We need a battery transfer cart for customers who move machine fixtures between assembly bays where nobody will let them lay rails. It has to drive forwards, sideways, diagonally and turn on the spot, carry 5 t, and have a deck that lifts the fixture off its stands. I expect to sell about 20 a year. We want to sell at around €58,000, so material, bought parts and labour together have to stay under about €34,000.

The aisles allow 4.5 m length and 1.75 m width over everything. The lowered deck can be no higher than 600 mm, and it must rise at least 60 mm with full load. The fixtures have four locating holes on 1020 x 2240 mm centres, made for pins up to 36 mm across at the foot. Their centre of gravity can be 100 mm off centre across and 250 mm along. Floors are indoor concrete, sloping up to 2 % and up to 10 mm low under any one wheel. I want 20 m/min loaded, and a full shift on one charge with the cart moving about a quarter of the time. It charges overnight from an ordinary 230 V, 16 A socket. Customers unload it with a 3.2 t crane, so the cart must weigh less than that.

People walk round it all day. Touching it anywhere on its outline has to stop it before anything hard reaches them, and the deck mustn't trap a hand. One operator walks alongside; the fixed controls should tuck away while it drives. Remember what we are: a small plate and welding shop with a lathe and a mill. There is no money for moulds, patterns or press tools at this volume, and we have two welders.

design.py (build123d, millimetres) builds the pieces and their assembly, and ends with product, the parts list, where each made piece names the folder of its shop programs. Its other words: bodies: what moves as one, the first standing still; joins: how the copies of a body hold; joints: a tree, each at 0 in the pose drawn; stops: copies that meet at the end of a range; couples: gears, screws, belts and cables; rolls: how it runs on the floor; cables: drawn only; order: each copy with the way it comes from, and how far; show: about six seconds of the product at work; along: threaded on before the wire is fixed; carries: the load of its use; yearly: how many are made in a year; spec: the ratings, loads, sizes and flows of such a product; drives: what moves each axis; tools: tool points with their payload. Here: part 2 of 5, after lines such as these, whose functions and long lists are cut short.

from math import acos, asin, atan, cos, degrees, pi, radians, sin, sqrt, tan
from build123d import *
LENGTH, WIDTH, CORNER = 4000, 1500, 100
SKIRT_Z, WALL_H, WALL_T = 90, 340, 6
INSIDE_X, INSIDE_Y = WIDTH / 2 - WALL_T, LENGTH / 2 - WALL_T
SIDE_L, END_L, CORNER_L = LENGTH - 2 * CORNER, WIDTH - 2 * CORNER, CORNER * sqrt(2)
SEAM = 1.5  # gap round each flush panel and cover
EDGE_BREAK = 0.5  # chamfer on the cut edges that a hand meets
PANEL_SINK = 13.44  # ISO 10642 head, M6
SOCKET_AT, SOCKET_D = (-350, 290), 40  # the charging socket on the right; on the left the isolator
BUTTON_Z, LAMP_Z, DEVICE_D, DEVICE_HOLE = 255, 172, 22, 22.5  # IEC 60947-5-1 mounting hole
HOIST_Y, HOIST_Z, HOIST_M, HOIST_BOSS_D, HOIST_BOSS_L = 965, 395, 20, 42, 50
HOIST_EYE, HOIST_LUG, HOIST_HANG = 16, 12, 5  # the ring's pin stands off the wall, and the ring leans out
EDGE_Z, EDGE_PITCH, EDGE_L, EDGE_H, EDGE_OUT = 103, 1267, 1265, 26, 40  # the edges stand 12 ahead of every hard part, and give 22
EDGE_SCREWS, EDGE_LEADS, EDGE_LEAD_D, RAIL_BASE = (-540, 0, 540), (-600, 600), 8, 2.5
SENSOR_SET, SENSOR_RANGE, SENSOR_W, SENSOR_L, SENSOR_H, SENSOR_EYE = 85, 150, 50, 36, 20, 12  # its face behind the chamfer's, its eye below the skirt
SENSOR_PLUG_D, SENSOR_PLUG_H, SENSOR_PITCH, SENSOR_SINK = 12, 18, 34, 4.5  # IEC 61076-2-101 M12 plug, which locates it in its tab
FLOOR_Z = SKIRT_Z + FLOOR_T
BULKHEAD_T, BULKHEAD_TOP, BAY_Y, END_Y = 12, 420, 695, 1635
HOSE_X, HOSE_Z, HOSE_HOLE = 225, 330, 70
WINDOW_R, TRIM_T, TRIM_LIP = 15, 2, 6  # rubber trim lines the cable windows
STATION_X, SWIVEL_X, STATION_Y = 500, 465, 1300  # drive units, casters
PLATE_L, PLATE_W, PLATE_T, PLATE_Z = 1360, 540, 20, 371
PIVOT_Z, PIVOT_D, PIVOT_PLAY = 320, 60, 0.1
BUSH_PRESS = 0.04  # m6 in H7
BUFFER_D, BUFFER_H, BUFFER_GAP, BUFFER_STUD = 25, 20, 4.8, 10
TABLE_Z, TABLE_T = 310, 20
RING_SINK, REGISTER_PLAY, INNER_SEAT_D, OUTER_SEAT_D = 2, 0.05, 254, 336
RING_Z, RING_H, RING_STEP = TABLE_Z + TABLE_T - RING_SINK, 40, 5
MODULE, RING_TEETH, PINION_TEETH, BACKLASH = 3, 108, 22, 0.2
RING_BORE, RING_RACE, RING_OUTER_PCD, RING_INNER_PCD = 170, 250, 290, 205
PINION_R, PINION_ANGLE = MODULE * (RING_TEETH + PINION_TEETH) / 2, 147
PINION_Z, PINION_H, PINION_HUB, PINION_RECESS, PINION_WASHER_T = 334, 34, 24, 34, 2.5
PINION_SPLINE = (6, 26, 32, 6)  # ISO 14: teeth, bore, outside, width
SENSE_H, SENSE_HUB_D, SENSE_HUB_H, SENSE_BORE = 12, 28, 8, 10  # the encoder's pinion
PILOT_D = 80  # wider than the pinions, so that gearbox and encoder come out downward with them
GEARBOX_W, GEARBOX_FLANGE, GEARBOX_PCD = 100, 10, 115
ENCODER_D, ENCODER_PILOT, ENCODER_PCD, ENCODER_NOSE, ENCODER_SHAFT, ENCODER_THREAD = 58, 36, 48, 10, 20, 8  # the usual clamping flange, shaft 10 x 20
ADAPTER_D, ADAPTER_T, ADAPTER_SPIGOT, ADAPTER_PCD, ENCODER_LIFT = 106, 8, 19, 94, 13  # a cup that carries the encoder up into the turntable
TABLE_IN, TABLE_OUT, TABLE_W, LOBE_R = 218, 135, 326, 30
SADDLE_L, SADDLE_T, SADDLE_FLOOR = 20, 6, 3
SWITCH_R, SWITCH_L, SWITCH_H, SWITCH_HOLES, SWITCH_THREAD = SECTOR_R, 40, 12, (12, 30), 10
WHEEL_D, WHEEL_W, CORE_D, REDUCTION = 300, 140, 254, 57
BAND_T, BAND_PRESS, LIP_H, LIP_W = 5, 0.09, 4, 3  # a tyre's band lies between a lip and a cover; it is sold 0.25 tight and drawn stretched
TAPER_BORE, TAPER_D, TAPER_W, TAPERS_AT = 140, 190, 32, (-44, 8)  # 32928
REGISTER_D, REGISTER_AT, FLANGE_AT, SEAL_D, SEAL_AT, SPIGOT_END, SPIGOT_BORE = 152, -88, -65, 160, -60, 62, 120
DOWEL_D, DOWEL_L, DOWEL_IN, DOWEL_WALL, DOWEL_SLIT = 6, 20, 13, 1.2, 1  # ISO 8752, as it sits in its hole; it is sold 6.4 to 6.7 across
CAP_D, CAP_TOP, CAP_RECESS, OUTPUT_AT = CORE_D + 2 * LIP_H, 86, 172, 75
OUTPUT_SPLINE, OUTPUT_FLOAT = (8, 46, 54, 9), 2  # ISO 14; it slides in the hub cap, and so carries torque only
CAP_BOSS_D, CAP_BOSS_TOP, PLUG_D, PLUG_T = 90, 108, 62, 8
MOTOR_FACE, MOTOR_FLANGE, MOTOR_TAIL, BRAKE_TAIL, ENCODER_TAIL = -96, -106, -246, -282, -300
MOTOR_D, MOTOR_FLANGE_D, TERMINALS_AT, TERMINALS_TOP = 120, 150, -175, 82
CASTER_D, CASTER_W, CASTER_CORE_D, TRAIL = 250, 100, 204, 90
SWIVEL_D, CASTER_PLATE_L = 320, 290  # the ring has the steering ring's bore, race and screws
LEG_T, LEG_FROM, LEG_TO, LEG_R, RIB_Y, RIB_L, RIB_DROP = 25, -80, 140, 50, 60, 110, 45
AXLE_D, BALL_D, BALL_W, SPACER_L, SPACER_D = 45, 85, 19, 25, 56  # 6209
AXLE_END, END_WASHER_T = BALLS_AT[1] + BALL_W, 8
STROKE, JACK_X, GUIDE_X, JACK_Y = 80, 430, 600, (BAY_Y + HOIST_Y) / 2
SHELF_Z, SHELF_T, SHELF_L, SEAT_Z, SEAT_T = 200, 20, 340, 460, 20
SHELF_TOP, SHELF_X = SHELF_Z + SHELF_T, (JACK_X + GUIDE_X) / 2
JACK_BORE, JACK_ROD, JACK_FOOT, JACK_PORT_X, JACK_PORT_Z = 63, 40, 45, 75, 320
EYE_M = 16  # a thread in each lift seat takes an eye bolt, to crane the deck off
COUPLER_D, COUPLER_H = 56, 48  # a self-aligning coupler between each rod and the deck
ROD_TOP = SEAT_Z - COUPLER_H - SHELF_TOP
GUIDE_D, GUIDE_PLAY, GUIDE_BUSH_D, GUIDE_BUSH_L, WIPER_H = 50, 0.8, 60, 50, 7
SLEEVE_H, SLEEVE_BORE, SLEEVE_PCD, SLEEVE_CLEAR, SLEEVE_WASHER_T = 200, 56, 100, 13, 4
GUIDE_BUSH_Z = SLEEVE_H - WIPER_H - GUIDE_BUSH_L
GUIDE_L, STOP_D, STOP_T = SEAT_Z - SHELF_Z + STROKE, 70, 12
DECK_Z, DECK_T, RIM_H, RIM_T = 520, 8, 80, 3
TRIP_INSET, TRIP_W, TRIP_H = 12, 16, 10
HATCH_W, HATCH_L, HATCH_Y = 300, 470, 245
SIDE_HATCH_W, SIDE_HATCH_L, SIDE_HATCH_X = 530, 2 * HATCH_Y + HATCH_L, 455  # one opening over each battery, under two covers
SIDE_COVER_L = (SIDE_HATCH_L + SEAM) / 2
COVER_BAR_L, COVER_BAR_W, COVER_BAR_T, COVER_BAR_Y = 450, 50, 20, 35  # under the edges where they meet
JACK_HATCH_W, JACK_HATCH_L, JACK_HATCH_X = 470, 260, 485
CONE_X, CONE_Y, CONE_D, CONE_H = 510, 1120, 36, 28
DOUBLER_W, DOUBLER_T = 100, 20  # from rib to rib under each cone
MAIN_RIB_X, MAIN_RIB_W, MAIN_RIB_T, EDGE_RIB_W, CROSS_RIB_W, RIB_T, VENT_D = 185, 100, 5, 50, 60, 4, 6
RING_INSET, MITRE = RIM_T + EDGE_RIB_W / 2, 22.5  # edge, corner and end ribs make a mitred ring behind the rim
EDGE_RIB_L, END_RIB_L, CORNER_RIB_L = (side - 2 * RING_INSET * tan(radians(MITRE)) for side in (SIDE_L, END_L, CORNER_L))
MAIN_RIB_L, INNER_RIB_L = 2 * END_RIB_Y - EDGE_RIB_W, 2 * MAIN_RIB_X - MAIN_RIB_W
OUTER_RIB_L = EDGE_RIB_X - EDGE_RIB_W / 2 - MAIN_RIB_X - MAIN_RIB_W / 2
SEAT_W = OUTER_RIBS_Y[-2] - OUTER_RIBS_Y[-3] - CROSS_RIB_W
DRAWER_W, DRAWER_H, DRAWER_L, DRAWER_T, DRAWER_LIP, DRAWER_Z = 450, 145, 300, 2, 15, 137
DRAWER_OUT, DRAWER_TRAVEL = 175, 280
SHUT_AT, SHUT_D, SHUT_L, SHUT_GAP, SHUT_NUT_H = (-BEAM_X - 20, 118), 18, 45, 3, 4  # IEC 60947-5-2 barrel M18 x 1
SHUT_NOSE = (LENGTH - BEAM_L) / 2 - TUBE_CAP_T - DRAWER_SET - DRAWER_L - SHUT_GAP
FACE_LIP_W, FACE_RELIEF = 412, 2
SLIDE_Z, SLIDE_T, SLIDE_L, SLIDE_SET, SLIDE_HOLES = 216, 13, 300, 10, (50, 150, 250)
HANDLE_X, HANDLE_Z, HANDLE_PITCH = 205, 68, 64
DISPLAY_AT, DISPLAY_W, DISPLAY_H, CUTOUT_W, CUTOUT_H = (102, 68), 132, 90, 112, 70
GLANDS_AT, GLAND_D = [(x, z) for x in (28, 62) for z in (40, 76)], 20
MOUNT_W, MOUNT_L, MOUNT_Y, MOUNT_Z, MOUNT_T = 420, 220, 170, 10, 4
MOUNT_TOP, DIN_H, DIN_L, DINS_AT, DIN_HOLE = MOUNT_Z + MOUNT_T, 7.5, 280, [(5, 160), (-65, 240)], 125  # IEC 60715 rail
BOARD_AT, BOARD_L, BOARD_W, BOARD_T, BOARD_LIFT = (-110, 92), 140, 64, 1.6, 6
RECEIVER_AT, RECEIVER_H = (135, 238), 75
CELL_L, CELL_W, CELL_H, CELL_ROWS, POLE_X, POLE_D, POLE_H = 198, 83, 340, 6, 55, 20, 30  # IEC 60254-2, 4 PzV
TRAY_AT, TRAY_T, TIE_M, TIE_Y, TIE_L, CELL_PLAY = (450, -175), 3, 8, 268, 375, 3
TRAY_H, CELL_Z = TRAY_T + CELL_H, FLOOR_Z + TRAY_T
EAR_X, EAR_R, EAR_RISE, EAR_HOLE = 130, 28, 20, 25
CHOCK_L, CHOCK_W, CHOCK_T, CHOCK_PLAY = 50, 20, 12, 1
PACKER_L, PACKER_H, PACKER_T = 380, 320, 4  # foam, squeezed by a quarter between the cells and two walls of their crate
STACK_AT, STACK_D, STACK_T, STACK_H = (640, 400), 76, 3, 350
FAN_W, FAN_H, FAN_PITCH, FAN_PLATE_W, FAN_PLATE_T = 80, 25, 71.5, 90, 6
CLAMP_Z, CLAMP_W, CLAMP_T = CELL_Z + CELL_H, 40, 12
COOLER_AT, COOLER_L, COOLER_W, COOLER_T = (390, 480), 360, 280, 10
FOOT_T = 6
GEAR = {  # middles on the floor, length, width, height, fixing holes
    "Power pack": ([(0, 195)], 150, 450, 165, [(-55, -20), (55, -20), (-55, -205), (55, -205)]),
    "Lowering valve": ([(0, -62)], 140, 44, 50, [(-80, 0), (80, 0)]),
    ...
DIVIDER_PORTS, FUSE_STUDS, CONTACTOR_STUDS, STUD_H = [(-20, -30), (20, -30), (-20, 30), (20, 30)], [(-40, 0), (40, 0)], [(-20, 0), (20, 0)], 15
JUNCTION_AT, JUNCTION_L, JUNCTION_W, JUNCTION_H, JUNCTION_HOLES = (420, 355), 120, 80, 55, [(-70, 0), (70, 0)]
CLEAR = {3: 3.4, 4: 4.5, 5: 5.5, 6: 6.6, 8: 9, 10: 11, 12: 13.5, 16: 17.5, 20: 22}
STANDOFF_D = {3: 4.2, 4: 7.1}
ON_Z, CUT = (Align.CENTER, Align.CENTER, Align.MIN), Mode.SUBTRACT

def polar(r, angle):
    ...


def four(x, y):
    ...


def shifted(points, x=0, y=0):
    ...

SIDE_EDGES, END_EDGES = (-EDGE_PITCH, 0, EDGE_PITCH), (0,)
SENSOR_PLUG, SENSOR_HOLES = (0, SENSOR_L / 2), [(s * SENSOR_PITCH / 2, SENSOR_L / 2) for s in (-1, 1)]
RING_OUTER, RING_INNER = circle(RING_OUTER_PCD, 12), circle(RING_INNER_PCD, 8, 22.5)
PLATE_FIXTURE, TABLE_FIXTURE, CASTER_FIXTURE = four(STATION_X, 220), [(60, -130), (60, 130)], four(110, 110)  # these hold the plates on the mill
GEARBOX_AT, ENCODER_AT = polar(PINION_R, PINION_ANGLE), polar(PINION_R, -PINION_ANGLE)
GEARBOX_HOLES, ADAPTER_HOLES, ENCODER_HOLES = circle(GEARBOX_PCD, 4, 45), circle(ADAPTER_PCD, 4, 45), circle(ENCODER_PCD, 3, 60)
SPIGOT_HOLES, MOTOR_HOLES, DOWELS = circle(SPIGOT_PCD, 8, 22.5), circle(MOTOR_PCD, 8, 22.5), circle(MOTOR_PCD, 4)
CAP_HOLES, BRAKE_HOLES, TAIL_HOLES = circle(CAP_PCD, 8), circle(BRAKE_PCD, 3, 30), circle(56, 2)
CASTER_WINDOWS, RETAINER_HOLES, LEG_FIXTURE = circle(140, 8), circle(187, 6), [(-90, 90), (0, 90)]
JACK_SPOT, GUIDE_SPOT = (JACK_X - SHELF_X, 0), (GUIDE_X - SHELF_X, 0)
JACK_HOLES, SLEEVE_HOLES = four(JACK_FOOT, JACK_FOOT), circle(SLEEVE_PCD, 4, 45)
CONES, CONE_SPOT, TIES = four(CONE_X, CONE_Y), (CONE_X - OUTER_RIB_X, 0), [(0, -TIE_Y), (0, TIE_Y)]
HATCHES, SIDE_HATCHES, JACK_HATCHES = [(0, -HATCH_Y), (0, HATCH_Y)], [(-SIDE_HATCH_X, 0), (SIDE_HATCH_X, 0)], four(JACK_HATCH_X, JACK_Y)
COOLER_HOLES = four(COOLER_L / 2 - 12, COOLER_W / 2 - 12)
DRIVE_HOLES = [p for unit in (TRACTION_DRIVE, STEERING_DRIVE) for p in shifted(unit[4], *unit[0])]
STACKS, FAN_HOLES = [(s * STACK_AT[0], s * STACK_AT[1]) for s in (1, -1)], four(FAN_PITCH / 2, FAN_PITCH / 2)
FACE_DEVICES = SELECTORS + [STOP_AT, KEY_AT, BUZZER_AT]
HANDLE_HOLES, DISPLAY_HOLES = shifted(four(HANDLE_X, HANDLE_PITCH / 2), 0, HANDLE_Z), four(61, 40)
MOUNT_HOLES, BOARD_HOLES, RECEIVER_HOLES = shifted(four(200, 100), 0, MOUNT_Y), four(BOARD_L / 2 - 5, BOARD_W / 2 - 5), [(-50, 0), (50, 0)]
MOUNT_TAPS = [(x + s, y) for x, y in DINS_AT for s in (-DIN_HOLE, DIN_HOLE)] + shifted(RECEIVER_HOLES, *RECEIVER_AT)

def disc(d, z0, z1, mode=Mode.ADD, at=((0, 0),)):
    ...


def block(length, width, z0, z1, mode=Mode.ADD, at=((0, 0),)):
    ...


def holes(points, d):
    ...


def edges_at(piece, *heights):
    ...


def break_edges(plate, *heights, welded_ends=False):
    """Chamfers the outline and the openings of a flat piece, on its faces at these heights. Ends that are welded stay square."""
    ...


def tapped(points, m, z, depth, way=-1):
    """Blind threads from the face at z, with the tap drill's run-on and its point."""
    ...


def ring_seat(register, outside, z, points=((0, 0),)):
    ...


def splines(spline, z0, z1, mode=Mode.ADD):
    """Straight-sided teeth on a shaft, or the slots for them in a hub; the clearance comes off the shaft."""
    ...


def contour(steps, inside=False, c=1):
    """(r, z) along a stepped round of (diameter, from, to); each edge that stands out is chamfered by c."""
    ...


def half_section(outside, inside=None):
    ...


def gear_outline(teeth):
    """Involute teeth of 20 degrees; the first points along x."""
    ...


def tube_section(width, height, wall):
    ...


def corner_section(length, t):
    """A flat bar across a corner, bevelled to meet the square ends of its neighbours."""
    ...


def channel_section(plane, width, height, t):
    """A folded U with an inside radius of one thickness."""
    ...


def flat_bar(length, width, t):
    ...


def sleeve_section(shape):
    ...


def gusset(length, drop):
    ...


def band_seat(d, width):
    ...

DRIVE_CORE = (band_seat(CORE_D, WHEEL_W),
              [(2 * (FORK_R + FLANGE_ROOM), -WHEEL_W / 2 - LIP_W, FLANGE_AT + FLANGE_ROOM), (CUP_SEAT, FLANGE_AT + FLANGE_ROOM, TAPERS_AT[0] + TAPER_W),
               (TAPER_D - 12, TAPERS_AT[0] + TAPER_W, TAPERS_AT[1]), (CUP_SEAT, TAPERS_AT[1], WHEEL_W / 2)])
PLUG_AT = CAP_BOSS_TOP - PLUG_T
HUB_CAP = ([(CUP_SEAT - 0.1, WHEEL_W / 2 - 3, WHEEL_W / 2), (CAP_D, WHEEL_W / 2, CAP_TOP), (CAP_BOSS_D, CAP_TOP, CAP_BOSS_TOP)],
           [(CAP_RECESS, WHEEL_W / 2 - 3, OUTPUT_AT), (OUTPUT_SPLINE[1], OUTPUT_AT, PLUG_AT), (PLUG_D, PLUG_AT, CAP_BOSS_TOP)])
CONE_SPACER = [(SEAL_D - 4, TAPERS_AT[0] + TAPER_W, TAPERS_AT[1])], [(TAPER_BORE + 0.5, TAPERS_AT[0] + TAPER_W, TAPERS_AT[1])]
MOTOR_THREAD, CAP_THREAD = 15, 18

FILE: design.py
def make_drive_wheel_core():
    with BuildPart() as core:
        revolve(sleeve_section(DRIVE_CORE), Axis.Z)
        tapped(CAP_HOLES, 10, WHEEL_W / 2, CAP_THREAD)
    return core.part


def make_bearing_spacer():
    with BuildPart() as spacer:
        revolve(sleeve_section(CONE_SPACER), Axis.Z)  # ground to the measured bearings, for 0.05 of end play
    return spacer.part


def make_hub_cap():
    with BuildPart() as cap:
        revolve(sleeve_section(HUB_CAP), Axis.Z)
        holes(CAP_HOLES, CLEAR[10])
        splines(OUTPUT_SPLINE, OUTPUT_AT, PLUG_AT, CUT)
    return cap.part


PINION_D = MODULE * (PINION_TEETH + 2)
STEERING_PINION = [(PINION_D, 0, PINION_H)], [(PINION_SPLINE[1], 0, PINION_HUB), (PINION_RECESS, PINION_HUB, PINION_H)]
ENCODER_PINION = [(PINION_D, 0, SENSE_H), (SENSE_HUB_D, SENSE_H, SENSE_H + SENSE_HUB_H)], [(SENSE_BORE, 0, SENSE_H + SENSE_HUB_H)]


def make_steering_pinion():
    with BuildPart() as pinion:
        revolve(sleeve_section(STEERING_PINION), Axis.Z)
        extrude(gear_outline(PINION_TEETH), amount=PINION_H, mode=Mode.INTERSECT)
        splines(PINION_SPLINE, 0, PINION_HUB, CUT)
    return pinion.part


def make_encoder_pinion():
    with BuildPart() as pinion:
        revolve(sleeve_section(ENCODER_PINION), Axis.Z)
        extrude(gear_outline(PINION_TEETH), amount=SENSE_H + SENSE_HUB_H, mode=Mode.INTERSECT)
        with Locations(Plane((0, 0, SENSE_H + SENSE_HUB_H / 2), z_dir=(1, 0, 0))):
            disc(4, 0, SENSE_HUB_D / 2, CUT)  # set screw
    return pinion.part


# ---------------------------------------------------------------- casters
def make_caster_plate():
    with BuildPart() as plate:
        with BuildSketch():
            with Locations((0, CASTER_PLATE_L / 2 - TABLE_OUT)):
                RectangleRounded(2 * TABLE_OUT, CASTER_PLATE_L, 40)
        extrude(amount=TABLE_T)
        extrude(ring_seat(RING_BORE, INNER_SEAT_D, TABLE_T), amount=-RING_SINK, mode=CUT)
        holes(RING_INNER, 12)
        holes(CASTER_FIXTURE, CLEAR[6])
    return plate.part


def make_caster_leg():
    top, front, back = TABLE_Z - CASTER_D / 2, polar(LEG_R, 211), polar(LEG_R, 0)
    with BuildPart() as leg:
        with BuildSketch():
            with BuildLine():
                Polyline(back, (LEG_TO - TRAIL, top), (LEG_FROM - TRAIL, top), front)
                ThreePointArc(front, (0, -LEG_R), back)
            make_face()
        extrude(amount=LEG_T)
        holes([(0, 0)], AXLE_D)
        holes(LEG_FIXTURE, CLEAR[6])  # hold it on the mill
    return leg.part


def make_caster_rib():
    return gusset(RIB_L, RIB_DROP)


CASTER_AXLE, AXLE_THREAD = [(AXLE_D - 0.04, 1 - AXLE_END, AXLE_END - 1)], 26  # 1 short, so that the end washers clamp the rings
CASTER_SPACER = [(SPACER_D, 0, SPACER_L)], [(AXLE_D + 0.5, 0, SPACER_L)]
BALL_SEAT = BALL_D - 0.02  # N7
CASTER_CORE = (band_seat(CASTER_CORE_D, CASTER_W),
               [(BALL_SEAT, -CASTER_W / 2 - LIP_W, -SPACER_L / 2), (BALL_D - 9, -SPACER_L / 2, SPACER_L / 2), (BALL_SEAT, SPACER_L / 2, CASTER_W / 2)])
CASTER_WINDOW_D, RETAINER_BORE, RETAINER_T, RETAINER_THREAD = 25, 168, 4, 10


def make_caster_axle():
    with BuildPart() as axle:
        revolve(half_section(contour(CASTER_AXLE)), Axis.Z)
        tapped([(0, 0)], 12, CASTER_AXLE[0][2], AXLE_THREAD)
        tapped([(0, 0)], 12, CASTER_AXLE[0][1], AXLE_THREAD, way=1)
    return axle.part


def make_caster_spacer():
    with BuildPart() as spacer:
        revolve(sleeve_section(CASTER_SPACER), Axis.Z)
    return spacer.part


def make_axle_washer():
    with BuildPart() as washer:
        disc(SPACER_D, 0, END_WASHER_T)
        holes([(0, 0)], CLEAR[12])
    return washer.part


def make_caster_wheel_core():
    with BuildPart() as core:
        revolve(sleeve_section(CASTER_CORE), Axis.Z)
        with Locations(*on(CASTER_WINDOWS, CASTER_W / 2), *on(CASTER_WINDOWS, -CASTER_W / 2 - LIP_W, flip=True)):
            CounterSinkHole(CASTER_WINDOW_D / 2, CASTER_WINDOW_D / 2 + EDGE_BREAK, depth=CASTER_W, counter_sink_angle=90)
        tapped(RETAINER_HOLES, 6, CASTER_W / 2, RETAINER_THREAD)
    return core.part


def make_tyre_retainer():
    with BuildPart() as ring:
        disc(CASTER_CORE_D + 2 * BAND_T, 0, RETAINER_T)
        holes([(0, 0)], RETAINER_BORE)
        holes(RETAINER_HOLES, CLEAR[6])
    return ring.part


# ---------------------------------------------------------------- lift guides
SLEEVE_FLANGE = 15
GUIDE_SLEEVE = [(120, 0, SLEEVE_FLANGE), (78, SLEEVE_FLANGE, SLEEVE_H)], [(SLEEVE_BORE, 0, GUIDE_BUSH_Z), (GUIDE_BUSH_D, GUIDE_BUSH_Z, SLEEVE_H)]
GUIDE_BUSH = [(GUIDE_BUSH_D + BUSH_PRESS, 0, GUIDE_BUSH_L)], [(GUIDE_D, 0, GUIDE_BUSH_L)]
GUIDE_POST, POST_THREAD = [(GUIDE_D - GUIDE_PLAY, -GUIDE_L, 0)], 35


def make_guide_sleeve():
    with BuildPart() as sleeve:
        revolve(sleeve_section(GUIDE_SLEEVE), Axis.Z)
        holes(SLEEVE_HOLES, 10)
    return sleeve.part


def make_guide_bush():
    with BuildPart() as bush:
        revolve(sleeve_section(GUIDE_BUSH), Axis.Z)
    return bush.part


def make_guide_post():
    with BuildPart() as post:
        revolve(half_section(contour(GUIDE_POST)), Axis.Z)
        tapped([(0, 0)], 20, 0, POST_THREAD)
        tapped([(0, 0)], 16, -GUIDE_L, POST_THREAD, way=1)
    return post.part


def make_stop_washer():
    with BuildPart() as washer:
        disc(STOP_D, 0, STOP_T)
        holes([(0, 0)], CLEAR[16])
    return washer.part


# ---------------------------------------------------------------- deck
def make_deck_plate():
    with BuildPart() as deck:
        with BuildSketch() as outline:
            Rectangle(WIDTH, LENGTH)
            chamfer(outline.vertices(), CORNER)
            with Locations(*HATCHES):
                RectangleRounded(HATCH_W, HATCH_L, 6, mode=CUT)
            with Locations(*SIDE_HATCHES):
                RectangleRounded(SIDE_HATCH_W, SIDE_HATCH_L, 6, mode=CUT)
            with Locations(*JACK_HATCHES):
                RectangleRounded(JACK_HATCH_W, JACK_HATCH_L, 6, mode=CUT)
        extrude(amount=DECK_T)
        break_edges(deck, DECK_T)
        holes(CONES, CLEAR[10])
    return deck.part


def cover(width, length):
    """Lies flush on the ribs, and is lifted out with a hand magnet."""
    with BuildPart() as lid:
        with BuildSketch():
            RectangleRounded(width - 2 * SEAM, length - 2 * SEAM, 6 - SEAM)
        extrude(amount=DECK_T)
        break_edges(lid, 0, DECK_T)
    return lid.part


def make_hatch_cover():
    return cover(HATCH_W, HATCH_L)


def make_side_cover():
    return cover(SIDE_HATCH_W, SIDE_COVER_L)


def make_cover_bar():
    return flat_bar(COVER_BAR_L, COVER_BAR_W, COVER_BAR_T)


def make_jack_cover():
    return cover(JACK_HATCH_W, JACK_HATCH_L)


def make_side_rim():
    return flat_bar(SIDE_L, RIM_H, RIM_T)


def make_end_rim():
    return flat_bar(END_L, RIM_H, RIM_T)


def make_corner_rim():
    with BuildPart() as bar:
        extrude(corner_section(CORNER_L, RIM_T), amount=RIM_H / 2, both=True)
    return bar.part


def rib(width, wall, length):
    with BuildPart() as tube:
        extrude(tube_section(width, RIM_H, wall), amount=length / 2, both=True)
        disc(VENT_D, -RIM_H, 0, CUT)  # vents the welded tube
    return tube.part


def make_main_rib():
    return rib(MAIN_RIB_W, MAIN_RIB_T, MAIN_RIB_L)


def ring_rib(length):
    """Mitred at both ends; +y faces into the deck."""
    with BuildPart() as tube:
        add(rib(EDGE_RIB_W, RIB_T, length + EDGE_RIB_W))
        for s in (-1, 1):
            split(bisect_by=Plane((s * length / 2, 0, 0), z_dir=(s * cos(radians(MITRE)), sin(radians(MITRE)), 0)), keep=Keep.BOTTOM)
    return tube.part


def make_edge_rib():
    return ring_rib(EDGE_RIB_L)


def make_end_rib():
    return ring_rib(END_RIB_L)


def make_corner_rib():
    return ring_rib(CORNER_RIB_L)


def make_outer_rib():
    return rib(CROSS_RIB_W, RIB_T, OUTER_RIB_L)


def make_inner_rib():
    return rib(CROSS_RIB_W, RIB_T, INNER_RIB_L)


def make_lift_seat():
    with BuildPart() as seat:
        block(SHELF_L - 40, SEAT_W, 0, SEAT_T)
        holes([JACK_SPOT], CLEAR[16])
        holes([GUIDE_SPOT], CLEAR[20])
        holes([(0, 0)], EYE_M)
    return seat.part


def make_cone_doubler():
    with BuildPart() as bar:
        Box(OUTER_RIB_L, DOUBLER_W, DOUBLER_T)
        holes([CONE_SPOT], CLEAR[10])
    return bar.part


CONE, CONE_THREAD = [(CONE_D / 2, 0), (CONE_D / 2, 2), (6, CONE_H - 1), (5, CONE_H)], 15  # the taper runs out to the full diameter


def make_locating_cone():
    with BuildPart() as cone:
        revolve(half_section(CONE), Axis.Z)
        tapped([(0, 0)], 10, 0, CONE_THREAD, way=1)
    return cone.part


# ---------------------------------------------------------------- battery and drives
TRAY_L, TRAY_W = 2 * CELL_L + CELL_PLAY, CELL_ROWS * CELL_W + CELL_PLAY + 2 * TRAY_T  # between the crate's sides, and over its ends


def ears(height):
    """Two lifting ears on an edge at this height."""
    with BuildSketch() as pair:
        with Locations((-EAR_X, height + EAR_RISE), (EAR_X, height + EAR_RISE)):
            Circle(EAR_R)
            Rectangle(2 * EAR_R, EAR_R, align=(Align.CENTER, Align.MAX))
            Circle(EAR_HOLE / 2, mode=CUT)
    return pair.sketch


def make_battery_tray():
    """The crate's bottom and both its ends."""
    with BuildPart() as tray:
        extrude(channel_section(Plane.YZ, TRAY_W, TRAY_H, TRAY_T), amount=TRAY_L / 2, both=True)
        for depth in (-TRAY_W / 2, TRAY_W / 2 - TRAY_T):
            with BuildSketch(Plane.XZ.offset(depth)):
                add(ears(TRAY_H))
            extrude(amount=TRAY_T)
    return tray.part


def make_crate_side():
    with BuildPart() as side:
        with BuildSketch() as outline:
            Rectangle(TRAY_W, TRAY_H, align=(Align.CENTER, Align.MIN))
            fillet(outline.vertices().group_by(Axis.Y)[0], 2 * TRAY_T)
        extrude(amount=TRAY_T)
    return side.part


def make_crate_chock():
    with BuildPart() as chock:
        with BuildSketch():
            Polygon((0, 0), (0, -CHOCK_L), (CHOCK_W, -CHOCK_L), (CHOCK_W, CHOCK_W), (-CHOCK_L, CHOCK_W), (-CHOCK_L, 0), align=None)
        extrude(amount=CHOCK_T)
    return chock.part


def make_vent_stack():
    with BuildPart() as stack:
        disc(STACK_D, 0, STACK_H)
        disc(STACK_D - 2 * STACK_T, 0, STACK_H, CUT)
    return stack.part


def make_fan_plate():
    with BuildPart() as plate:
        with BuildSketch():
            RectangleRounded(FAN_PLATE_W, FAN_PLATE_W, 8)
        extrude(amount=FAN_PLATE_T)
        holes([(0, 0)], STACK_D - 2 * STACK_T)
        holes(FAN_HOLES, 4)
    return plate.part


def make_cell_packer():
    with BuildPart() as packer:
        block(PACKER_L, PACKER_H, 0, PACKER_T)
    return packer.part

def make_battery_clamp():
    with BuildPart() as bar:
        with BuildSketch():
            RectangleRounded(CLAMP_W, 2 * TIE_Y + 30, 5)
        extrude(amount=CLAMP_T)
        holes(TIES, CLEAR[TIE_M])
    return bar.part


def make_cooling_plate():
    with BuildPart() as plate:
        with BuildSketch():
            RectangleRounded(COOLER_L, COOLER_W, 8)
        extrude(amount=COOLER_T)
        holes(COOLER_HOLES, CLEAR[6])
        holes(DRIVE_HOLES, 5)
    return plate.part


# ---------------------------------------------------------------- drawer
def make_drawer_body():
    with BuildPart() as body:
        with BuildSketch(Plane.XZ.offset(-DRAWER_T)):
            with Locations((0, DRAWER_H / 2)):
                RectangleRounded(DRAWER_W, DRAWER_H, 2 * DRAWER_T)
                RectangleRounded(DRAWER_W - 2 * DRAWER_T, DRAWER_H - 2 * DRAWER_T, DRAWER_T, mode=CUT)
            with Locations((0, DRAWER_H)):
                Rectangle(DRAWER_W - 2 * DRAWER_LIP, 4 * DRAWER_T, mode=CUT)
        extrude(amount=2 * DRAWER_T - DRAWER_L)
        lips = edges_at(body, DRAWER_H - DRAWER_T, DRAWER_H).filter_by(Axis.Y)
        chamfer(lips.filter_by(lambda edge: abs(edge.center().X) < DRAWER_W / 2 - DRAWER_LIP + EDGE_BREAK), EDGE_BREAK)
        holes(MOUNT_HOLES, STANDOFF_D[4])
        with Locations(*[Plane((0, SLIDE_SET + s, SLIDE_Z - DRAWER_Z), z_dir=(1, 0, 0)) for s in SLIDE_HOLES]):
            Hole(CLEAR[4] / 2)
    return body.part


def end_sheet():
    """Face or back of the drawer, with a lip folded inward between two reliefs."""
    fold = DRAWER_H - 2 * DRAWER_T
    with BuildPart() as sheet:
        with BuildSketch():
            with Locations((0, DRAWER_H / 2)):
                RectangleRounded(DRAWER_W, DRAWER_H, 2 * DRAWER_T)
            with Locations((0, fold)):
                Rectangle(FACE_LIP_W + 2 * FACE_RELIEF, DRAWER_H, align=(Align.CENTER, Align.MIN), mode=CUT)
            with Locations(*[(s * (FACE_LIP_W + FACE_RELIEF) / 2, fold) for s in (-1, 1)]):
                SlotOverall(3 * FACE_RELIEF, FACE_RELIEF, rotation=90, mode=CUT)
        extrude(amount=-DRAWER_T)
        outside = lambda edge: abs(edge.center().X) > FACE_LIP_W / 2 + FACE_RELIEF + EDGE_BREAK or edge.center().Y < EDGE_BREAK
        chamfer(edges_at(sheet, 0).filter_by(outside), EDGE_BREAK)
        with BuildSketch(Plane.YZ):
            with Locations((fold, -2 * DRAWER_T)):
                Circle(2 * DRAWER_T)
                Circle(DRAWER_T, mode=CUT)
                Rectangle(2 * DRAWER_T, 2 * DRAWER_T, align=Align.MIN, mode=Mode.INTERSECT)
            with Locations((DRAWER_H, -2 * DRAWER_T)):
                Rectangle(DRAWER_T, DRAWER_LIP - 2 * DRAWER_T, align=Align.MAX)
        extrude(amount=FACE_LIP_W / 2, both=True)
    return sheet.part


def make_drawer_face():
    with BuildPart() as face:
        add(end_sheet())
        holes(FACE_DEVICES, DEVICE_HOLE)
        holes(HANDLE_HOLES, CLEAR[4])
        holes(shifted(DISPLAY_HOLES, *DISPLAY_AT), CLEAR[3])
        block(CUTOUT_W, CUTOUT_H, -DRAWER_T, 0, CUT, [DISPLAY_AT])
    return face.part


def make_drawer_back():
    with BuildPart() as back:
        add(end_sheet())
        holes([(-x, z) for x, z in GLANDS_AT], GLAND_D + 0.5)
        holes([SHUT_AT], SHUT_D + 0.5)
    return back.part


def make_mounting_plate():
    with BuildPart() as plate:
        with BuildSketch():
            with Locations((0, MOUNT_Y)):
                RectangleRounded(MOUNT_W, MOUNT_L, 5)
        extrude(amount=MOUNT_T)
        holes(MOUNT_HOLES, CLEAR[4])
        holes(MOUNT_TAPS, 4)
        holes(shifted(BOARD_HOLES, *BOARD_AT), STANDOFF_D[3])
    return plate.part


def make_relay_board():
    with BuildPart() as board:
        block(BOARD_L, BOARD_W, 0, BOARD_T)
        holes(BOARD_HOLES, 3.2)
    return board.part


# ---------------------------------------------------------------- bought: fasteners and bearings
def hexagon(across_flats, z):
    with BuildSketch(Plane.XY.offset(z)) as six:
        RegularPolygon(across_flats / 2, 6, major_radius=False)
    return six.sketch


def make_cap_screw(m, length):
    head, key = {3: (5.5, 2.5), 4: (7, 3), 5: (8.5, 4), 6: (10, 5), 8: (13, 6), 10: (16, 8), 12: (18, 10), 16: (24, 14), 20: (30, 17)}[m]
    with BuildPart() as screw:
        disc(m, -length, 0)
        disc(head, 0, m)
        extrude(hexagon(key, m), amount=-0.55 * m, mode=CUT)
    return screw.part


def make_button_screw(m, length):
    head, key = {3: (5.7, 2), 4: (7.6, 2.5), 5: (9.5, 3), 6: (10.5, 4), 8: (14, 5), 10: (17.5, 6)}[m]
    with BuildPart() as screw:
        revolve(half_section([(m / 2, -length), (m / 2, 0), (head / 2, 0), (head / 2, 0.08 * m), (0.45 * head, 0.22 * m), (0.4 * m, 0.55 * m)]), Axis.Z)
        extrude(hexagon(key, 0.55 * m), amount=-0.33 * m, mode=CUT)
    return screw.part


def make_panel_screw():
    with BuildPart() as screw:
        revolve(half_section([(3, -12), (3, 3 - PANEL_SINK / 2), (PANEL_SINK / 2, 0)]), Axis.Z)
        extrude(hexagon(4, 0), amount=-2.5, mode=CUT)
    return screw.part


def make_stud(m, length):
    with BuildPart() as stud:
        disc(m, -length, 0)
    return stud.part


def make_dowel():
    with BuildPart() as dowel:
        revolve(half_section(contour([(DOWEL_D, 0, DOWEL_L)], c=0.6)), Axis.Z)
        holes([(0, 0)], DOWEL_D - 2 * DOWEL_WALL)
        block(DOWEL_D / 2, DOWEL_SLIT, 0, DOWEL_L, CUT, [(DOWEL_D / 4, 0)])
    return dowel.part


def make_hub_plug():
    with BuildPart() as plug:
        disc(PLUG_D, PLUG_AT, CAP_BOSS_TOP)
        disc(PLUG_D - 6, PLUG_AT, CAP_BOSS_TOP - 2, CUT)
    return plug.part


def make_cable_saddle():
    with BuildPart() as saddle:
        block(SADDLE_L, 24, 0, 42)
        block(SADDLE_L, 16, SADDLE_T, 42, CUT)
        with Locations((0, 0, SADDLE_T)):
            CounterBoreHole(CLEAR[5] / 2, 5.5, SADDLE_T - SADDLE_FLOOR)
    return saddle.part


def make_nut(m, across_flats, height):
    with BuildPart() as nut:
        extrude(hexagon(across_flats, 0), amount=height)
        holes([(0, 0)], m)
    return nut.part


def make_ring(bore, outside, width):
    with BuildPart() as ring:
        disc(outside, 0, width)
        holes([(0, 0)], bore)
    return ring.part


def make_race(bore, outside, width):
    with BuildPart() as race:
        revolve(half_section(contour([(outside, 0, width)], c=0.6), contour([(bore, 0, width)], True, 0.6)), Axis.Z)
    return race.part


def make_lock_nut():
    with BuildPart() as nut:
        disc(165, 0, 21)
        holes([(0, 0)], TAPER_BORE)
        with PolarLocations(82.5, 4):
            block(10, 12, 0, 21, CUT)
    return nut.part


def make_tyre(outside, bore, width, shoulder):
    with BuildPart() as tyre:
        disc(outside, -width / 2, width / 2)
        fillet(tyre.edges().filter_by(GeomType.CIRCLE), shoulder)
        holes([(0, 0)], bore + 2 * BAND_T)
    return tyre.part


def make_tyre_band(bore, width):
    with BuildPart() as band:
        disc(bore + 2 * BAND_T, -width / 2, width / 2)
        holes([(0, 0)], bore)
    return band.part


def make_buffer():
    with BuildPart() as buffer:
        disc(BUFFER_D, 0, BUFFER_H)
        disc(6, -BUFFER_STUD, 0)
    return buffer.part


def make_inner_ring():
    with BuildPart() as ring:
        disc(RING_RACE - 0.6, 0, RING_H)
        holes([(0, 0)], RING_BORE)
        with Locations(*[(x, y, RING_H) for x, y in RING_INNER]):
            CounterBoreHole(CLEAR[12] / 2, 10, 13)
    return ring.part


def make_toothed_ring():
    with BuildPart() as ring:
        extrude(gear_outline(RING_TEETH), amount=RING_H)
        holes([(0, 0)], RING_RACE)
        disc(12, RING_H - 25, RING_H, CUT, RING_OUTER)
    return ring.part


def make_swivel_ring():
    with BuildPart() as ring:
        disc(SWIVEL_D, 0, RING_H)
        holes([(0, 0)], RING_RACE)
        disc(12, RING_H - 25, RING_H, CUT, RING_OUTER)
    return ring.part


# ---------------------------------------------------------------- bought: motors, gearing and sensors
def make_reducer_case():
    with BuildPart() as case:
        disc(MOTOR_FLANGE_D, MOTOR_FACE, REGISTER_AT)
        disc(SPIGOT_BORE - 0.05, REGISTER_AT, 50)
        disc(40.6, MOTOR_FACE, 30, CUT)
        disc(90.6, 30, 50, CUT)
        holes(MOTOR_HOLES, CLEAR[6])
        disc(DOWEL_D, MOTOR_FACE, REGISTER_AT, CUT, DOWELS)
    return case.part


def make_reducer_input():
    with BuildPart() as sun:
        disc(40, MOTOR_FACE + 4, 29.8)
        disc(22, MOTOR_FACE, MOTOR_FACE + 50, CUT)
        block(14, 6, MOTOR_FACE, MOTOR_FACE + 50, CUT, [(7, 0)])
    return sun.part


def make_reducer_output():
    with BuildPart() as carrier:
        disc(90, 30.3, OUTPUT_AT - OUTPUT_FLOAT)
        splines(OUTPUT_SPLINE, OUTPUT_AT - OUTPUT_FLOAT, PLUG_AT - OUTPUT_FLOAT)
    return carrier.part


def make_traction_stator():
    with BuildPart() as motor:
        disc(MOTOR_FLANGE_D, MOTOR_FLANGE, MOTOR_FACE)
        disc(MOTOR_D, MOTOR_TAIL, MOTOR_FLANGE)
        with PolarLocations(MOTOR_D / 2, 20):
            block(12, 8, MOTOR_TAIL + 15, MOTOR_FLANGE - 15, CUT)  # cooling fins
        block(40, 32, TERMINALS_AT - 35, TERMINALS_AT + 35, at=[(0, TERMINALS_TOP - 16)])
        disc(70.6, MOTOR_TAIL + 18, MOTOR_FLANGE - 8, CUT)
        holes([(0, 0)], 22.2)
        holes(MOTOR_HOLES, CLEAR[6])
        disc(5, MOTOR_TAIL, MOTOR_TAIL + 12, CUT, BRAKE_HOLES)
    return motor.part


def make_traction_rotor():
    with BuildPart() as rotor:
        disc(70, MOTOR_TAIL + 18.3, MOTOR_FLANGE - 8.3)
        disc(22, MOTOR_TAIL, MOTOR_FACE + 48)
        block(13.5, 6, MOTOR_FACE + 8, MOTOR_FACE + 44, at=[(6.75, 0)])  # key
        disc(15, BRAKE_TAIL + 4, MOTOR_TAIL)
        block(9.5, 5, MOTOR_TAIL - 14, MOTOR_TAIL, at=[(4.75, 0)])  # key for the brake's hub
        disc(8, ENCODER_TAIL + 4, BRAKE_TAIL + 4)
    return rotor.part


def make_brake_magnet():
    with BuildPart() as brake:
        disc(105, BRAKE_TAIL, MOTOR_TAIL)
        disc(76, MOTOR_TAIL - 14.2, MOTOR_TAIL - 3.8, CUT)
        holes([(0, 0)], 24)
        holes(BRAKE_HOLES, CLEAR[5])
        disc(3, BRAKE_TAIL, BRAKE_TAIL + 8, CUT, TAIL_HOLES)
    return brake.part


def make_brake_disc():
    with BuildPart() as rotor:
        disc(75, MOTOR_TAIL - 14, MOTOR_TAIL - 4)
        holes([(0, 0)], 15)
        block(9.8, 5, MOTOR_TAIL - 14, MOTOR_TAIL - 4, CUT, [(4.9, 0)])
    return rotor.part


def make_motor_encoder():
    with BuildPart() as encoder:
        disc(44, ENCODER_TAIL, BRAKE_TAIL)
        block(66, 12, BRAKE_TAIL - 2, BRAKE_TAIL)
        disc(30.4, ENCODER_TAIL + 3.8, BRAKE_TAIL - 3.8, CUT)
        disc(10, ENCODER_TAIL + 3, BRAKE_TAIL, CUT)
        holes(TAIL_HOLES, CLEAR[3])
    return encoder.part


SERVO_W, SERVO_END, GEARBOX_END, ABSOLUTE_END, FEEDBACK_AT = 60, -230, -120, -55, -208
PINION_AT, SENSE_AT = PINION_Z - TABLE_Z, PINION_Z - TABLE_Z - ENCODER_LIFT  # from the gearbox's face, and from the encoder's
SHAFT_END = PINION_AT + PINION_HUB - 0.5


def make_steering_motor():
    with BuildPart() as case:
        block(SERVO_W, SERVO_W, SERVO_END, GEARBOX_END)
        chamfer(case.edges().filter_by(Axis.Z), 6)
        block(12, 24, -190, -150, at=[(-SERVO_W / 2 - 6, 0)])  # keyed plug for the winding
        block(12, 16, FEEDBACK_AT - 8, FEEDBACK_AT + 8, at=[(-SERVO_W / 2 - 6, 0)])  # and one for the servo's own encoder
        disc(PILOT_D, GEARBOX_END, GEARBOX_END / 2)  # input stages
        disc(GEARBOX_W - 4, GEARBOX_END / 2, -GEARBOX_FLANGE)
        with BuildSketch():
            RectangleRounded(GEARBOX_W, GEARBOX_W, 10)
        extrude(amount=-GEARBOX_FLANGE)
        disc(PILOT_D - REGISTER_PLAY, 0, TABLE_T)  # the nose holds the outer bearing, 4 under the pinion
        disc(35.2, -40.2, TABLE_T, CUT)
        holes(GEARBOX_HOLES, CLEAR[8])
    return case.part


def make_steering_shaft():
    with BuildPart() as shaft:
        disc(35, -40, PINION_AT)
        splines(PINION_SPLINE, PINION_AT, SHAFT_END)
        disc(10, SHAFT_END - 22, SHAFT_END, CUT)
    return shaft.part


def make_steering_encoder():
    with BuildPart() as case:
        disc(ENCODER_D, ABSOLUTE_END, 0)
        disc(ENCODER_PILOT - 0.05, 0, ENCODER_NOSE)
        disc(12.2, -20.2, ENCODER_NOSE, CUT)
        disc(4, -ENCODER_THREAD, 0, CUT, ENCODER_HOLES)
    return case.part


def make_encoder_shaft():
    end = ENCODER_NOSE + ENCODER_SHAFT
    with BuildPart() as shaft:
        disc(12, -20, ENCODER_NOSE)
        disc(SENSE_BORE, ENCODER_NOSE, end)
        block(2, SENSE_BORE, end - 15, end, CUT, [(SENSE_BORE / 2, 0)])  # flat for the set screw
    return shaft.part


def make_limit_switch():
    with BuildPart() as switch:
        block(SWITCH_L, 26, 0, SWITCH_H, at=[(SWITCH_L / 2, 0)])
        holes([(s, 0) for s in SWITCH_HOLES], CLEAR[4])
    return switch.part


# ---------------------------------------------------------------- bought: hydraulics, battery and power gear
PISTON_AT, PISTON_H, BARREL_H, SPARE_STROKE = 25, 40, 185, 5


def make_cylinder_barrel():
    port = JACK_PORT_Z - SHELF_TOP
    with BuildPart() as barrel:
        block(120, 120, 0, 20)
        disc(78, 20, BARREL_H)
        block(42, 44, port - 30, port + 42, at=[(21 - JACK_PORT_X, 0)])  # both holding valves and pressure sensors, with the G3/8 ports
        block(14, 16, port + 42, BARREL_H - 20, at=[(-43, 0)])  # stroke sensor
        disc(JACK_BORE, PISTON_AT - SPARE_STROKE, PISTON_AT + PISTON_H + STROKE + SPARE_STROKE, CUT)
        disc(JACK_ROD + 0.1, PISTON_AT, BARREL_H, CUT)
        holes(JACK_HOLES, CLEAR[10])
    return barrel.part


def make_cylinder_rod():
    with BuildPart() as rod:
        disc(JACK_BORE - 0.1, PISTON_AT, PISTON_AT + PISTON_H)
        disc(JACK_ROD, PISTON_AT, ROD_TOP)
        disc(16, ROD_TOP - 30, ROD_TOP, CUT)
    return rod.part


def make_coupler_stud():
    with BuildPart() as stud:
        disc(16, -24, 0)
        extrude(hexagon(27, 0), amount=6)
        disc(22, 6, 12)
        disc(40, 12, 19)  # the head rocks and slides in the case; its ball seat is left out
    return stud.part


def make_coupler_case():
    with BuildPart() as case:
        disc(COUPLER_D, 8, COUPLER_H)
        disc(25, 8, 12, CUT)
        disc(43, 11.9, 19, CUT)
        disc(16, COUPLER_H - 24, COUPLER_H, CUT)
    return case.part


def make_power_pack():
    _, width, length, height, screws = GEAR["Power pack"]
    with BuildPart() as pack:
        block(width, 225, 0, FOOT_T, at=[(0, -112.5)])
        block(width, 70, 0, height, at=[(0, 35)])  # pump, relief valves and the valve that turns the flow
        with Locations(Plane((0, 0, height - width / 2), z_dir=(0, 1, 0))):
            disc(90, -length / 2, 0)  # motor
            disc(width, 70, length / 2)  # tank
        block(50, 60, height - 40, height, at=[(0, -130)])  # motor relay
        disc(30, height - 10, height + 15, at=[(0, 170)])  # filler and breather
        holes(screws, CLEAR[6])
    return pack.part


def make_unit(unit, m=6, fins=0, studs=(), stud_d=16):
    """A closed unit on its foot flange, with fins down its sides or studs on its top."""
    _, length, width, height, screws = unit
    with BuildPart() as case:
        block(length, width, 0, height)
        fillet(case.edges().filter_by(Axis.Z), 5)
        block(max(length, 2 * max(x for x, _ in screws) + 18), max(width, 2 * max(y for _, y in screws) + 18), 0, FOOT_T)
        for k in range(fins):
            block(8, width - 20, 12 + 9 * k, 17 + 9 * k, CUT, [(-length / 2, 0), (length / 2, 0)])
        if studs:
            disc(stud_d, height, height + STUD_H, at=studs)
        holes(screws, CLEAR[m])
    return case.part


def make_fan():
    with BuildPart() as fan:
        with BuildSketch():
            RectangleRounded(FAN_W, FAN_W, 4)
            Circle(FAN_W / 2 - 2, mode=CUT)
        extrude(amount=FAN_H)
        disc(34, 2, FAN_H)  # motor; its blades are left out
        with PolarLocations(FAN_W / 4 - 0.5, 16):
            block(FAN_W / 2 - 1, 2, FAN_H - 2, FAN_H)  # finger guard
        holes(FAN_HOLES, CLEAR[4])
    return fan.part


def make_cell():
    with BuildPart() as cell:
        block(CELL_L, CELL_W, 0, CELL_H)
        fillet(cell.edges().group_by(Axis.Z)[0], 4)
        disc(POLE_D, CELL_H, CELL_H + POLE_H, at=[(-POLE_X, 0), (POLE_X, 0)])
        disc(26, CELL_H, CELL_H + 10)  # vent valve
    return cell.part


# ---------------------------------------------------------------- bought: fittings on the outside
def make_safety_edge(length):
    with BuildPart() as edge:
        with BuildSketch(Plane.YZ) as section:
            with Locations((0, (10 + EDGE_OUT) / 2)):
                Rectangle(EDGE_H, EDGE_OUT - 10)
            fillet(section.vertices().group_by(Axis.Y)[-1], 12)
            with Locations((0, (10 + EDGE_OUT) / 2)):
                RectangleRounded(EDGE_H - 8, EDGE_OUT - 18, 8, mode=CUT)
            with Locations((0, 9)):
                Rectangle(13.8, 2)
            with Locations((0, 6.8)):
                Rectangle(18, 2.4)
        extrude(amount=length / 2, both=True)
        block(4, EDGE_H - 8, 14, EDGE_OUT - 4, at=[(s * (length / 2 - 2), 0) for s in (-1, 1)])  # end plugs
    return edge.part


def make_corner_sensor():
    with BuildPart() as sensor:
        disc(SENSOR_PLUG_D, 0, SENSOR_PLUG_H, at=[SENSOR_PLUG])
        chamfer(edges_at(sensor, SENSOR_PLUG_H), 1)
        block(SENSOR_W, SENSOR_L, -SENSOR_H, 0, at=[SENSOR_PLUG])
        fillet(sensor.edges().filter_by(Axis.Z).group_by(SortBy.LENGTH)[-1], 5)
        block(30, 2, -SENSOR_EYE - 5, 5 - SENSOR_EYE, CUT)  # its window lies 1 behind the rim
        with Locations(*on(SENSOR_HOLES, -SENSOR_H, flip=True)):
            CounterBoreHole(CLEAR[4] / 2, 4, SENSOR_SINK)
    return sensor.part


def make_trip_edge():
    with BuildPart() as edge:
        with BuildSketch():
            for inset, mode in ((TRIP_INSET, Mode.ADD), (TRIP_INSET + TRIP_W, CUT)):
                x, y, cut = WIDTH / 2 - inset, LENGTH / 2 - inset, CORNER - inset * (1 - tan(radians(MITRE)))
                half = [(x - cut, -y), (x, cut - y), (x, y - cut), (x - cut, y)]
                Polygon(*half, *[(-u, -v) for u, v in half], align=None, mode=mode)
        extrude(amount=-TRIP_H)
        fillet(edge.edges().group_by(Axis.Z)[0], TRIP_W / 2 - 1)
    return edge.part


def make_grommet():
    with BuildPart() as grommet:
        disc(EDGE_LEAD_D + 0.08, -WALL_T, RAIL_BASE)
        disc(13, -WALL_T - 2, -WALL_T)
        holes([(0, 0)], 4.2)
    return grommet.part


def make_edge_trim(length, width, t):
    """A rubber U pushed over the edge of a window in a plate t thick."""
    with BuildPart() as trim:
        for grow, z0, z1, mode in ((TRIM_LIP, -TRIM_T, t + TRIM_T, Mode.ADD), (2 * TRIM_LIP, 0, t, CUT), (0, 0, t, Mode.ADD), (-TRIM_T, -TRIM_T, t + TRIM_T, CUT)):
            with BuildSketch(Plane.XY.offset(z0)):
                RectangleRounded(length + 2 * grow, width + 2 * grow, WINDOW_R + grow)
            extrude(amount=z1 - z0, mode=mode)
    return trim.part


def make_hose_grommet():
    with BuildPart() as grommet:
        disc(HOSE_HOLE, 0, BULKHEAD_T)
        for z in (-TRIM_T, BULKHEAD_T):
            disc(HOSE_HOLE + 2 * TRIM_LIP, z, z + TRIM_T)
        holes([(0, 0)], HOSE_HOLE - 2 * TRIM_T)
    return grommet.part


def make_hoist_swivel():
    with BuildPart() as swivel:
        block(56, 62, 0, 8)
        disc(HOIST_M, -30, 0)
        with BuildSketch(Plane.YZ):
            with Locations((0, HOIST_EYE)):
                Circle(HOIST_LUG)
            with Locations((0, HOIST_EYE / 2)):
                Rectangle(2 * HOIST_LUG, HOIST_EYE)
            with Locations((0, HOIST_EYE)):
                Circle(6.2, mode=CUT)
        extrude(amount=15, both=True)
    return swivel.part


HOIST_RING_R, HOIST_RING_DROP = 28, 30


def make_hoist_ring():
    r, drop = HOIST_RING_R, HOIST_RING_DROP
    with BuildPart() as ring:
        with BuildLine() as path:
            FilletPolyline((-r, -drop), (-r, 0), (r, 0), (r, -drop), radius=11)
            ThreePointArc((r, -drop), (0, -drop - r), (-r, -drop))
        with BuildSketch(Plane(path.wire() @ 0, z_dir=path.wire() % 0)):
            Circle(6)
        sweep(path=path.wire())
    return ring.part


def make_device(head, barrel=DEVICE_D, depth=35):
    """A round panel device: its head as (r, z) in front of the panel, its threaded barrel behind."""
    with BuildPart() as device:
        revolve(half_section([(barrel / 2, -depth), (barrel / 2, 0), *head]), Axis.Z)
    return device.part


def make_stop_button():
    return make_device([(14, 0), (14, 8), (9, 9), (9, 14), (15, 14), (15, 21), (12, 25), (6, 27)])


def make_low_stop_button():
    return make_device([(14, 0), (14, 4), (9, 5), (9, 9), (15, 9), (15, 14), (12, 18), (6, 20)])


def make_corner_lamp():
    return make_device([(19, 0), (19, 6), (17, 10), (12, 13), (5, 14)])


def make_buzzer():
    return make_device([(16.5, 0), (16.5, 4), (14, 6)])


def make_key_switch():
    return make_device([(23, 0), (23, 8), (20, 9), (20, 26), (18, 28), (6, 28), (6, 34)])


def make_wall_device():
    return make_device([(26, 0), (26, 4), (23, 6), (16, 6), (16, 2), (7, 2), (7, 7)], SOCKET_D, 55)


def make_gland():
    with BuildPart() as gland:
        disc(GLAND_D, -10, 0)
        extrude(hexagon(24, 0), amount=6)
        disc(22, 6, 18)
        holes([(0, 0)], 12.5)
    return gland.part


def make_selector():
    with BuildPart() as selector:
        disc(DEVICE_D, -35, 0)
        block(29, 24, 0, 1.5, at=[(0, 12)])  # legend holder
        disc(29, 0, 11)
        with Locations(Rot(0, 0, -35)):
            block(8, 28, 11, 26)
    return selector.part


def make_handle():
    half = HANDLE_PITCH / 2
    with BuildPart() as handle:
        with BuildLine() as path:
            FilletPolyline((0, -half, 0), (0, -half, 32), (0, half, 32), (0, half, 0), radius=10)
        with BuildSketch():
            with Locations((0, -half)):
                Circle(4.5)
        sweep(path=path.wire())
        disc(14, 0, 3, at=[(0, -half), (0, half)])
        disc(4, 0, 11, CUT, [(0, -half), (0, half)])
    return handle.part


SCREEN_W, SCREEN_H, BEZEL_T, DISPLAY_DEPTH = 98, 56, 7, 32


def make_display():
    with BuildPart() as display:
        block(DISPLAY_W, DISPLAY_H, 0, BEZEL_T)
        fillet(display.edges().filter_by(Axis.Z), 3)
        block(CUTOUT_W - 1, CUTOUT_H - 1, -DISPLAY_DEPTH, 0)
        block(SCREEN_W, SCREEN_H, BEZEL_T - 2, BEZEL_T, CUT, [(0, 4)])
        disc(3, 0, 5.5, CUT, DISPLAY_HOLES)
    return display.part


def make_screen():
    with BuildPart() as screen:
        block(SCREEN_W, SCREEN_H, BEZEL_T - 2, BEZEL_T - 0.5, at=[(0, 4)])
    return screen.part


def make_remote():
    with BuildPart() as remote:
        block(120, 55, 0, 28)
        fillet(remote.edges(), 7)
        with GridLocations(20, 22, 4, 2):
            disc(14, 28, 31, at=[(12, 0)])
        disc(20, 28, 36, at=[(-41, 0)])  # stop button
        with Locations(Plane((0, 10, 14), z_dir=(-1, 0, 0))):
            disc(10, 55, 78)  # aerial
    return remote.part


# ---------------------------------------------------------------- bought: drawer fittings
SLIDE_LUG = (SLIDE_L - DRAWER_TRAVEL) / 2


def make_inner_slide():
    with BuildPart() as member:
        block(SLIDE_L, 16, 0, 5, at=[(SLIDE_L / 2, 0)])
        block(SLIDE_L, 22, 5, 8.5, at=[(SLIDE_L / 2, 0)])
        block(SLIDE_L - SLIDE_LUG, 10, 5, 8.5, CUT, [((SLIDE_L - SLIDE_LUG) / 2, 0)])
        holes([(s, 0) for s in SLIDE_HOLES], 4)
    return member.part


def make_outer_slide():
    with BuildPart() as member:
        block(SLIDE_L + 3, 30, 3, SLIDE_T, at=[(SLIDE_L / 2 + 1.5, 0)])
        block(SLIDE_L, 16.2, 3, 5, CUT, [(SLIDE_L / 2, 0)])
        block(SLIDE_L, 22.2, 4.9, 8.6, CUT, [(SLIDE_L / 2, 0)])
        block(SLIDE_LUG, 9.6, 5.2, 8.6, at=[(SLIDE_LUG / 2, 0)])  # stop
        holes([(s, 0) for s in SLIDE_HOLES], 4)
    return member.part


def make_drawer_switch():
    with BuildPart() as switch:
        revolve(half_section(contour([(SHUT_D, SHUT_NOSE - SHUT_L, SHUT_NOSE)])), Axis.Z)
    return switch.part


def make_din_rail():
    with BuildPart() as rail:
        block(DIN_L, 27, 0, DIN_H)
        block(DIN_L, 35, DIN_H - 1, DIN_H)
        block(DIN_L, 25, 1, DIN_H, CUT)
        holes([(-DIN_HOLE, 0), (DIN_HOLE, 0)], CLEAR[4])
    return rail.part


def make_din_module(length, width, height, ways=1):
    """Clips over the rail's flanges; z = 0 is the rail's top."""
    with BuildPart() as module:
        block(length, width, -3, height)
        block(length, 35, -1, 0, CUT)
        block(length, 33.8, -3, -1, CUT)
        block(length, 14, height - 14, height, CUT, [(0, 7 - width / 2), (0, width / 2 - 7)])  # terminal steps
        for k in range(1, ways):
            block(1.5, width, height - 20, height, CUT, [(length * (k / ways - 0.5), 0)])
    return module.part


def make_receiver():
    return make_unit((RECEIVER_AT, 84, 70, RECEIVER_H, RECEIVER_HOLES), 4)


def make_receiver_lamp():
    with BuildPart() as lamp:
        disc(24, 0, 20)
        fillet(lamp.edges().group_by(Axis.Z)[-1], 9)
    return lamp.part


# ---------------------------------------------------------------- where each copy stands
def at(origin, up=(0, 0, 1), along=(1, 0, 0)):
    return Plane(origin, x_dir=along, z_dir=up).location


def on(points, z=0, flip=False):
    return [Location((x, y, z), (180 * flip, 0, 0)) for x, y in points]


def each(frames, spots):
    return [frame * spot for frame in frames for spot in spots]


def levels(*heights):
    return [Pos(0, 0, z) for z in heights]


def in_mesh(angle):
    """The turn of a pinion that has rolled round the toothed ring to this angle."""
    return Rot(0, 0, angle + 180 + (angle - 180 / RING_TEETH) * RING_TEETH / PINION_TEETH)


X, Y, Z, O = Vector(1, 0, 0), Vector(0, 1, 0), Vector(0, 0, 1), [(0, 0)]
HALVES = [Rot(0, 0, 0), Rot(0, 0, 180)]  # the cart is the same when turned end for end
SIDES = each(HALVES, [at((INSIDE_X, 0, 0), X, Y)])  # right, left
ENDS = each(HALVES, [at((0, -INSIDE_Y, 0), -Y)])  # front, rear
CORNERS = [Pos(x, y, 0) * Rot(0, 0, facing) * Rot(90, 0, 0) * Pos(0, 0, -WALL_T / 2)
           for (x, y), facing in zip(four((WIDTH - CORNER) / 2, (LENGTH - CORNER) / 2), (-45, 45, -135, 135))]
SIDE_RAILS, END_RAILS = each(SIDES, on([(e, EDGE_Z) for e in SIDE_EDGES], WALL_T)), each(ENDS, on([(0, EDGE_Z)], WALL_T))
EDGES = SIDE_RAILS + END_RAILS
SENSORS = each(CORNERS, [at((0, SKIRT_Z, WALL_T / 2 - SENSOR_SET), Y)])
CORNER_PLATES = [Pos(0, 0, SKIRT_Z + WALL_H / 2) * c for c in CORNERS]
AXLES = each(HALVES[::-1], [Pos(0, STATION_Y, 0)])  # front, rear
DRIVES = each(AXLES, [Pos(STATION_X, 0, 0)])  # front left, rear right
HUBS = each(DRIVES, [at((0, 0, WHEEL_D / 2), X, Y)])
DOWEL_SEATS = [Rot(0, 0, 90 * k) * Pos(*DOWELS[0], REGISTER_AT + DOWEL_IN - 0.5 - DOWEL_L) * Rot(0, 0, 90) for k in range(4)]  # slits in line with the force
GEARBOXES, ADAPTERS = each(DRIVES, on([GEARBOX_AT], TABLE_Z)), each(DRIVES, on([ENCODER_AT], TABLE_Z))

ABSOLUTES = each(ADAPTERS, levels(ENCODER_LIFT))
PINION_SHAFTS, SENSE_SHAFTS = each(GEARBOXES, [in_mesh(PINION_ANGLE)]), each(ABSOLUTES, [in_mesh(-PINION_ANGLE)])
CASTERS = [Pos(SWIVEL_X, -STATION_Y, 0), Pos(-SWIVEL_X, STATION_Y, 0)]
CASTER_HUBS = each(CASTERS, [at((0, TRAIL, CASTER_D / 2), s * X, s * Y) for s in (1, -1)])
JACKS = [Location((x, y, 0), (0, 0, 180 * (x < 0))) for x, y in four(SHELF_X, JACK_Y)]
CYLINDERS, SLEEVES = each(JACKS, on([JACK_SPOT], SHELF_TOP)), each(JACKS, on([GUIDE_SPOT], SHELF_TOP))
TRAYS, COOLERS = each(HALVES, on([TRAY_AT])), each(HALVES[::-1], on([COOLER_AT], FLOOR_Z))
CRATES = each(TRAYS, on([(CELL_PLAY / 2, CELL_PLAY / 2)], FLOOR_Z))
CHOCKS = [Location((x, y, 0), (0, 0, turn)) for (x, y), turn in zip(four(TRAY_L / 2 + TRAY_T + CHOCK_PLAY, TRAY_W / 2 + CHOCK_PLAY), (180, 270, 90, 0))]
FANS = on(STACKS, FLOOR_Z + STACK_H + FAN_PLATE_T)
CELLS = [(x, (CELL_ROWS / 2 - 0.5 - row) * CELL_W) for x in (-CELL_L / 2, CELL_L / 2) for row in range(CELL_ROWS)]
BAY_BULKHEADS, HOIST_BULKHEADS, END_BULKHEADS = (each(HALVES, [at((0, BULKHEAD_T / 2 - y, 0), -Y)]) for y in (BAY_Y, HOIST_Y, END_Y))
JUNCTIONS = each(END_BULKHEADS, on([JUNCTION_AT], BULKHEAD_T))
PIVOTS = [at((0, -STATION_Y, PIVOT_Z), -Y), at((0, -STATION_Y, PIVOT_Z), Y, -X)]
CHEEKS = each(HALVES, [at((0, -PLATE_W / 2, 0), -Y)])
DRAWER = Pos(0, -LENGTH / 2 - DRAWER_OUT, DRAWER_Z)
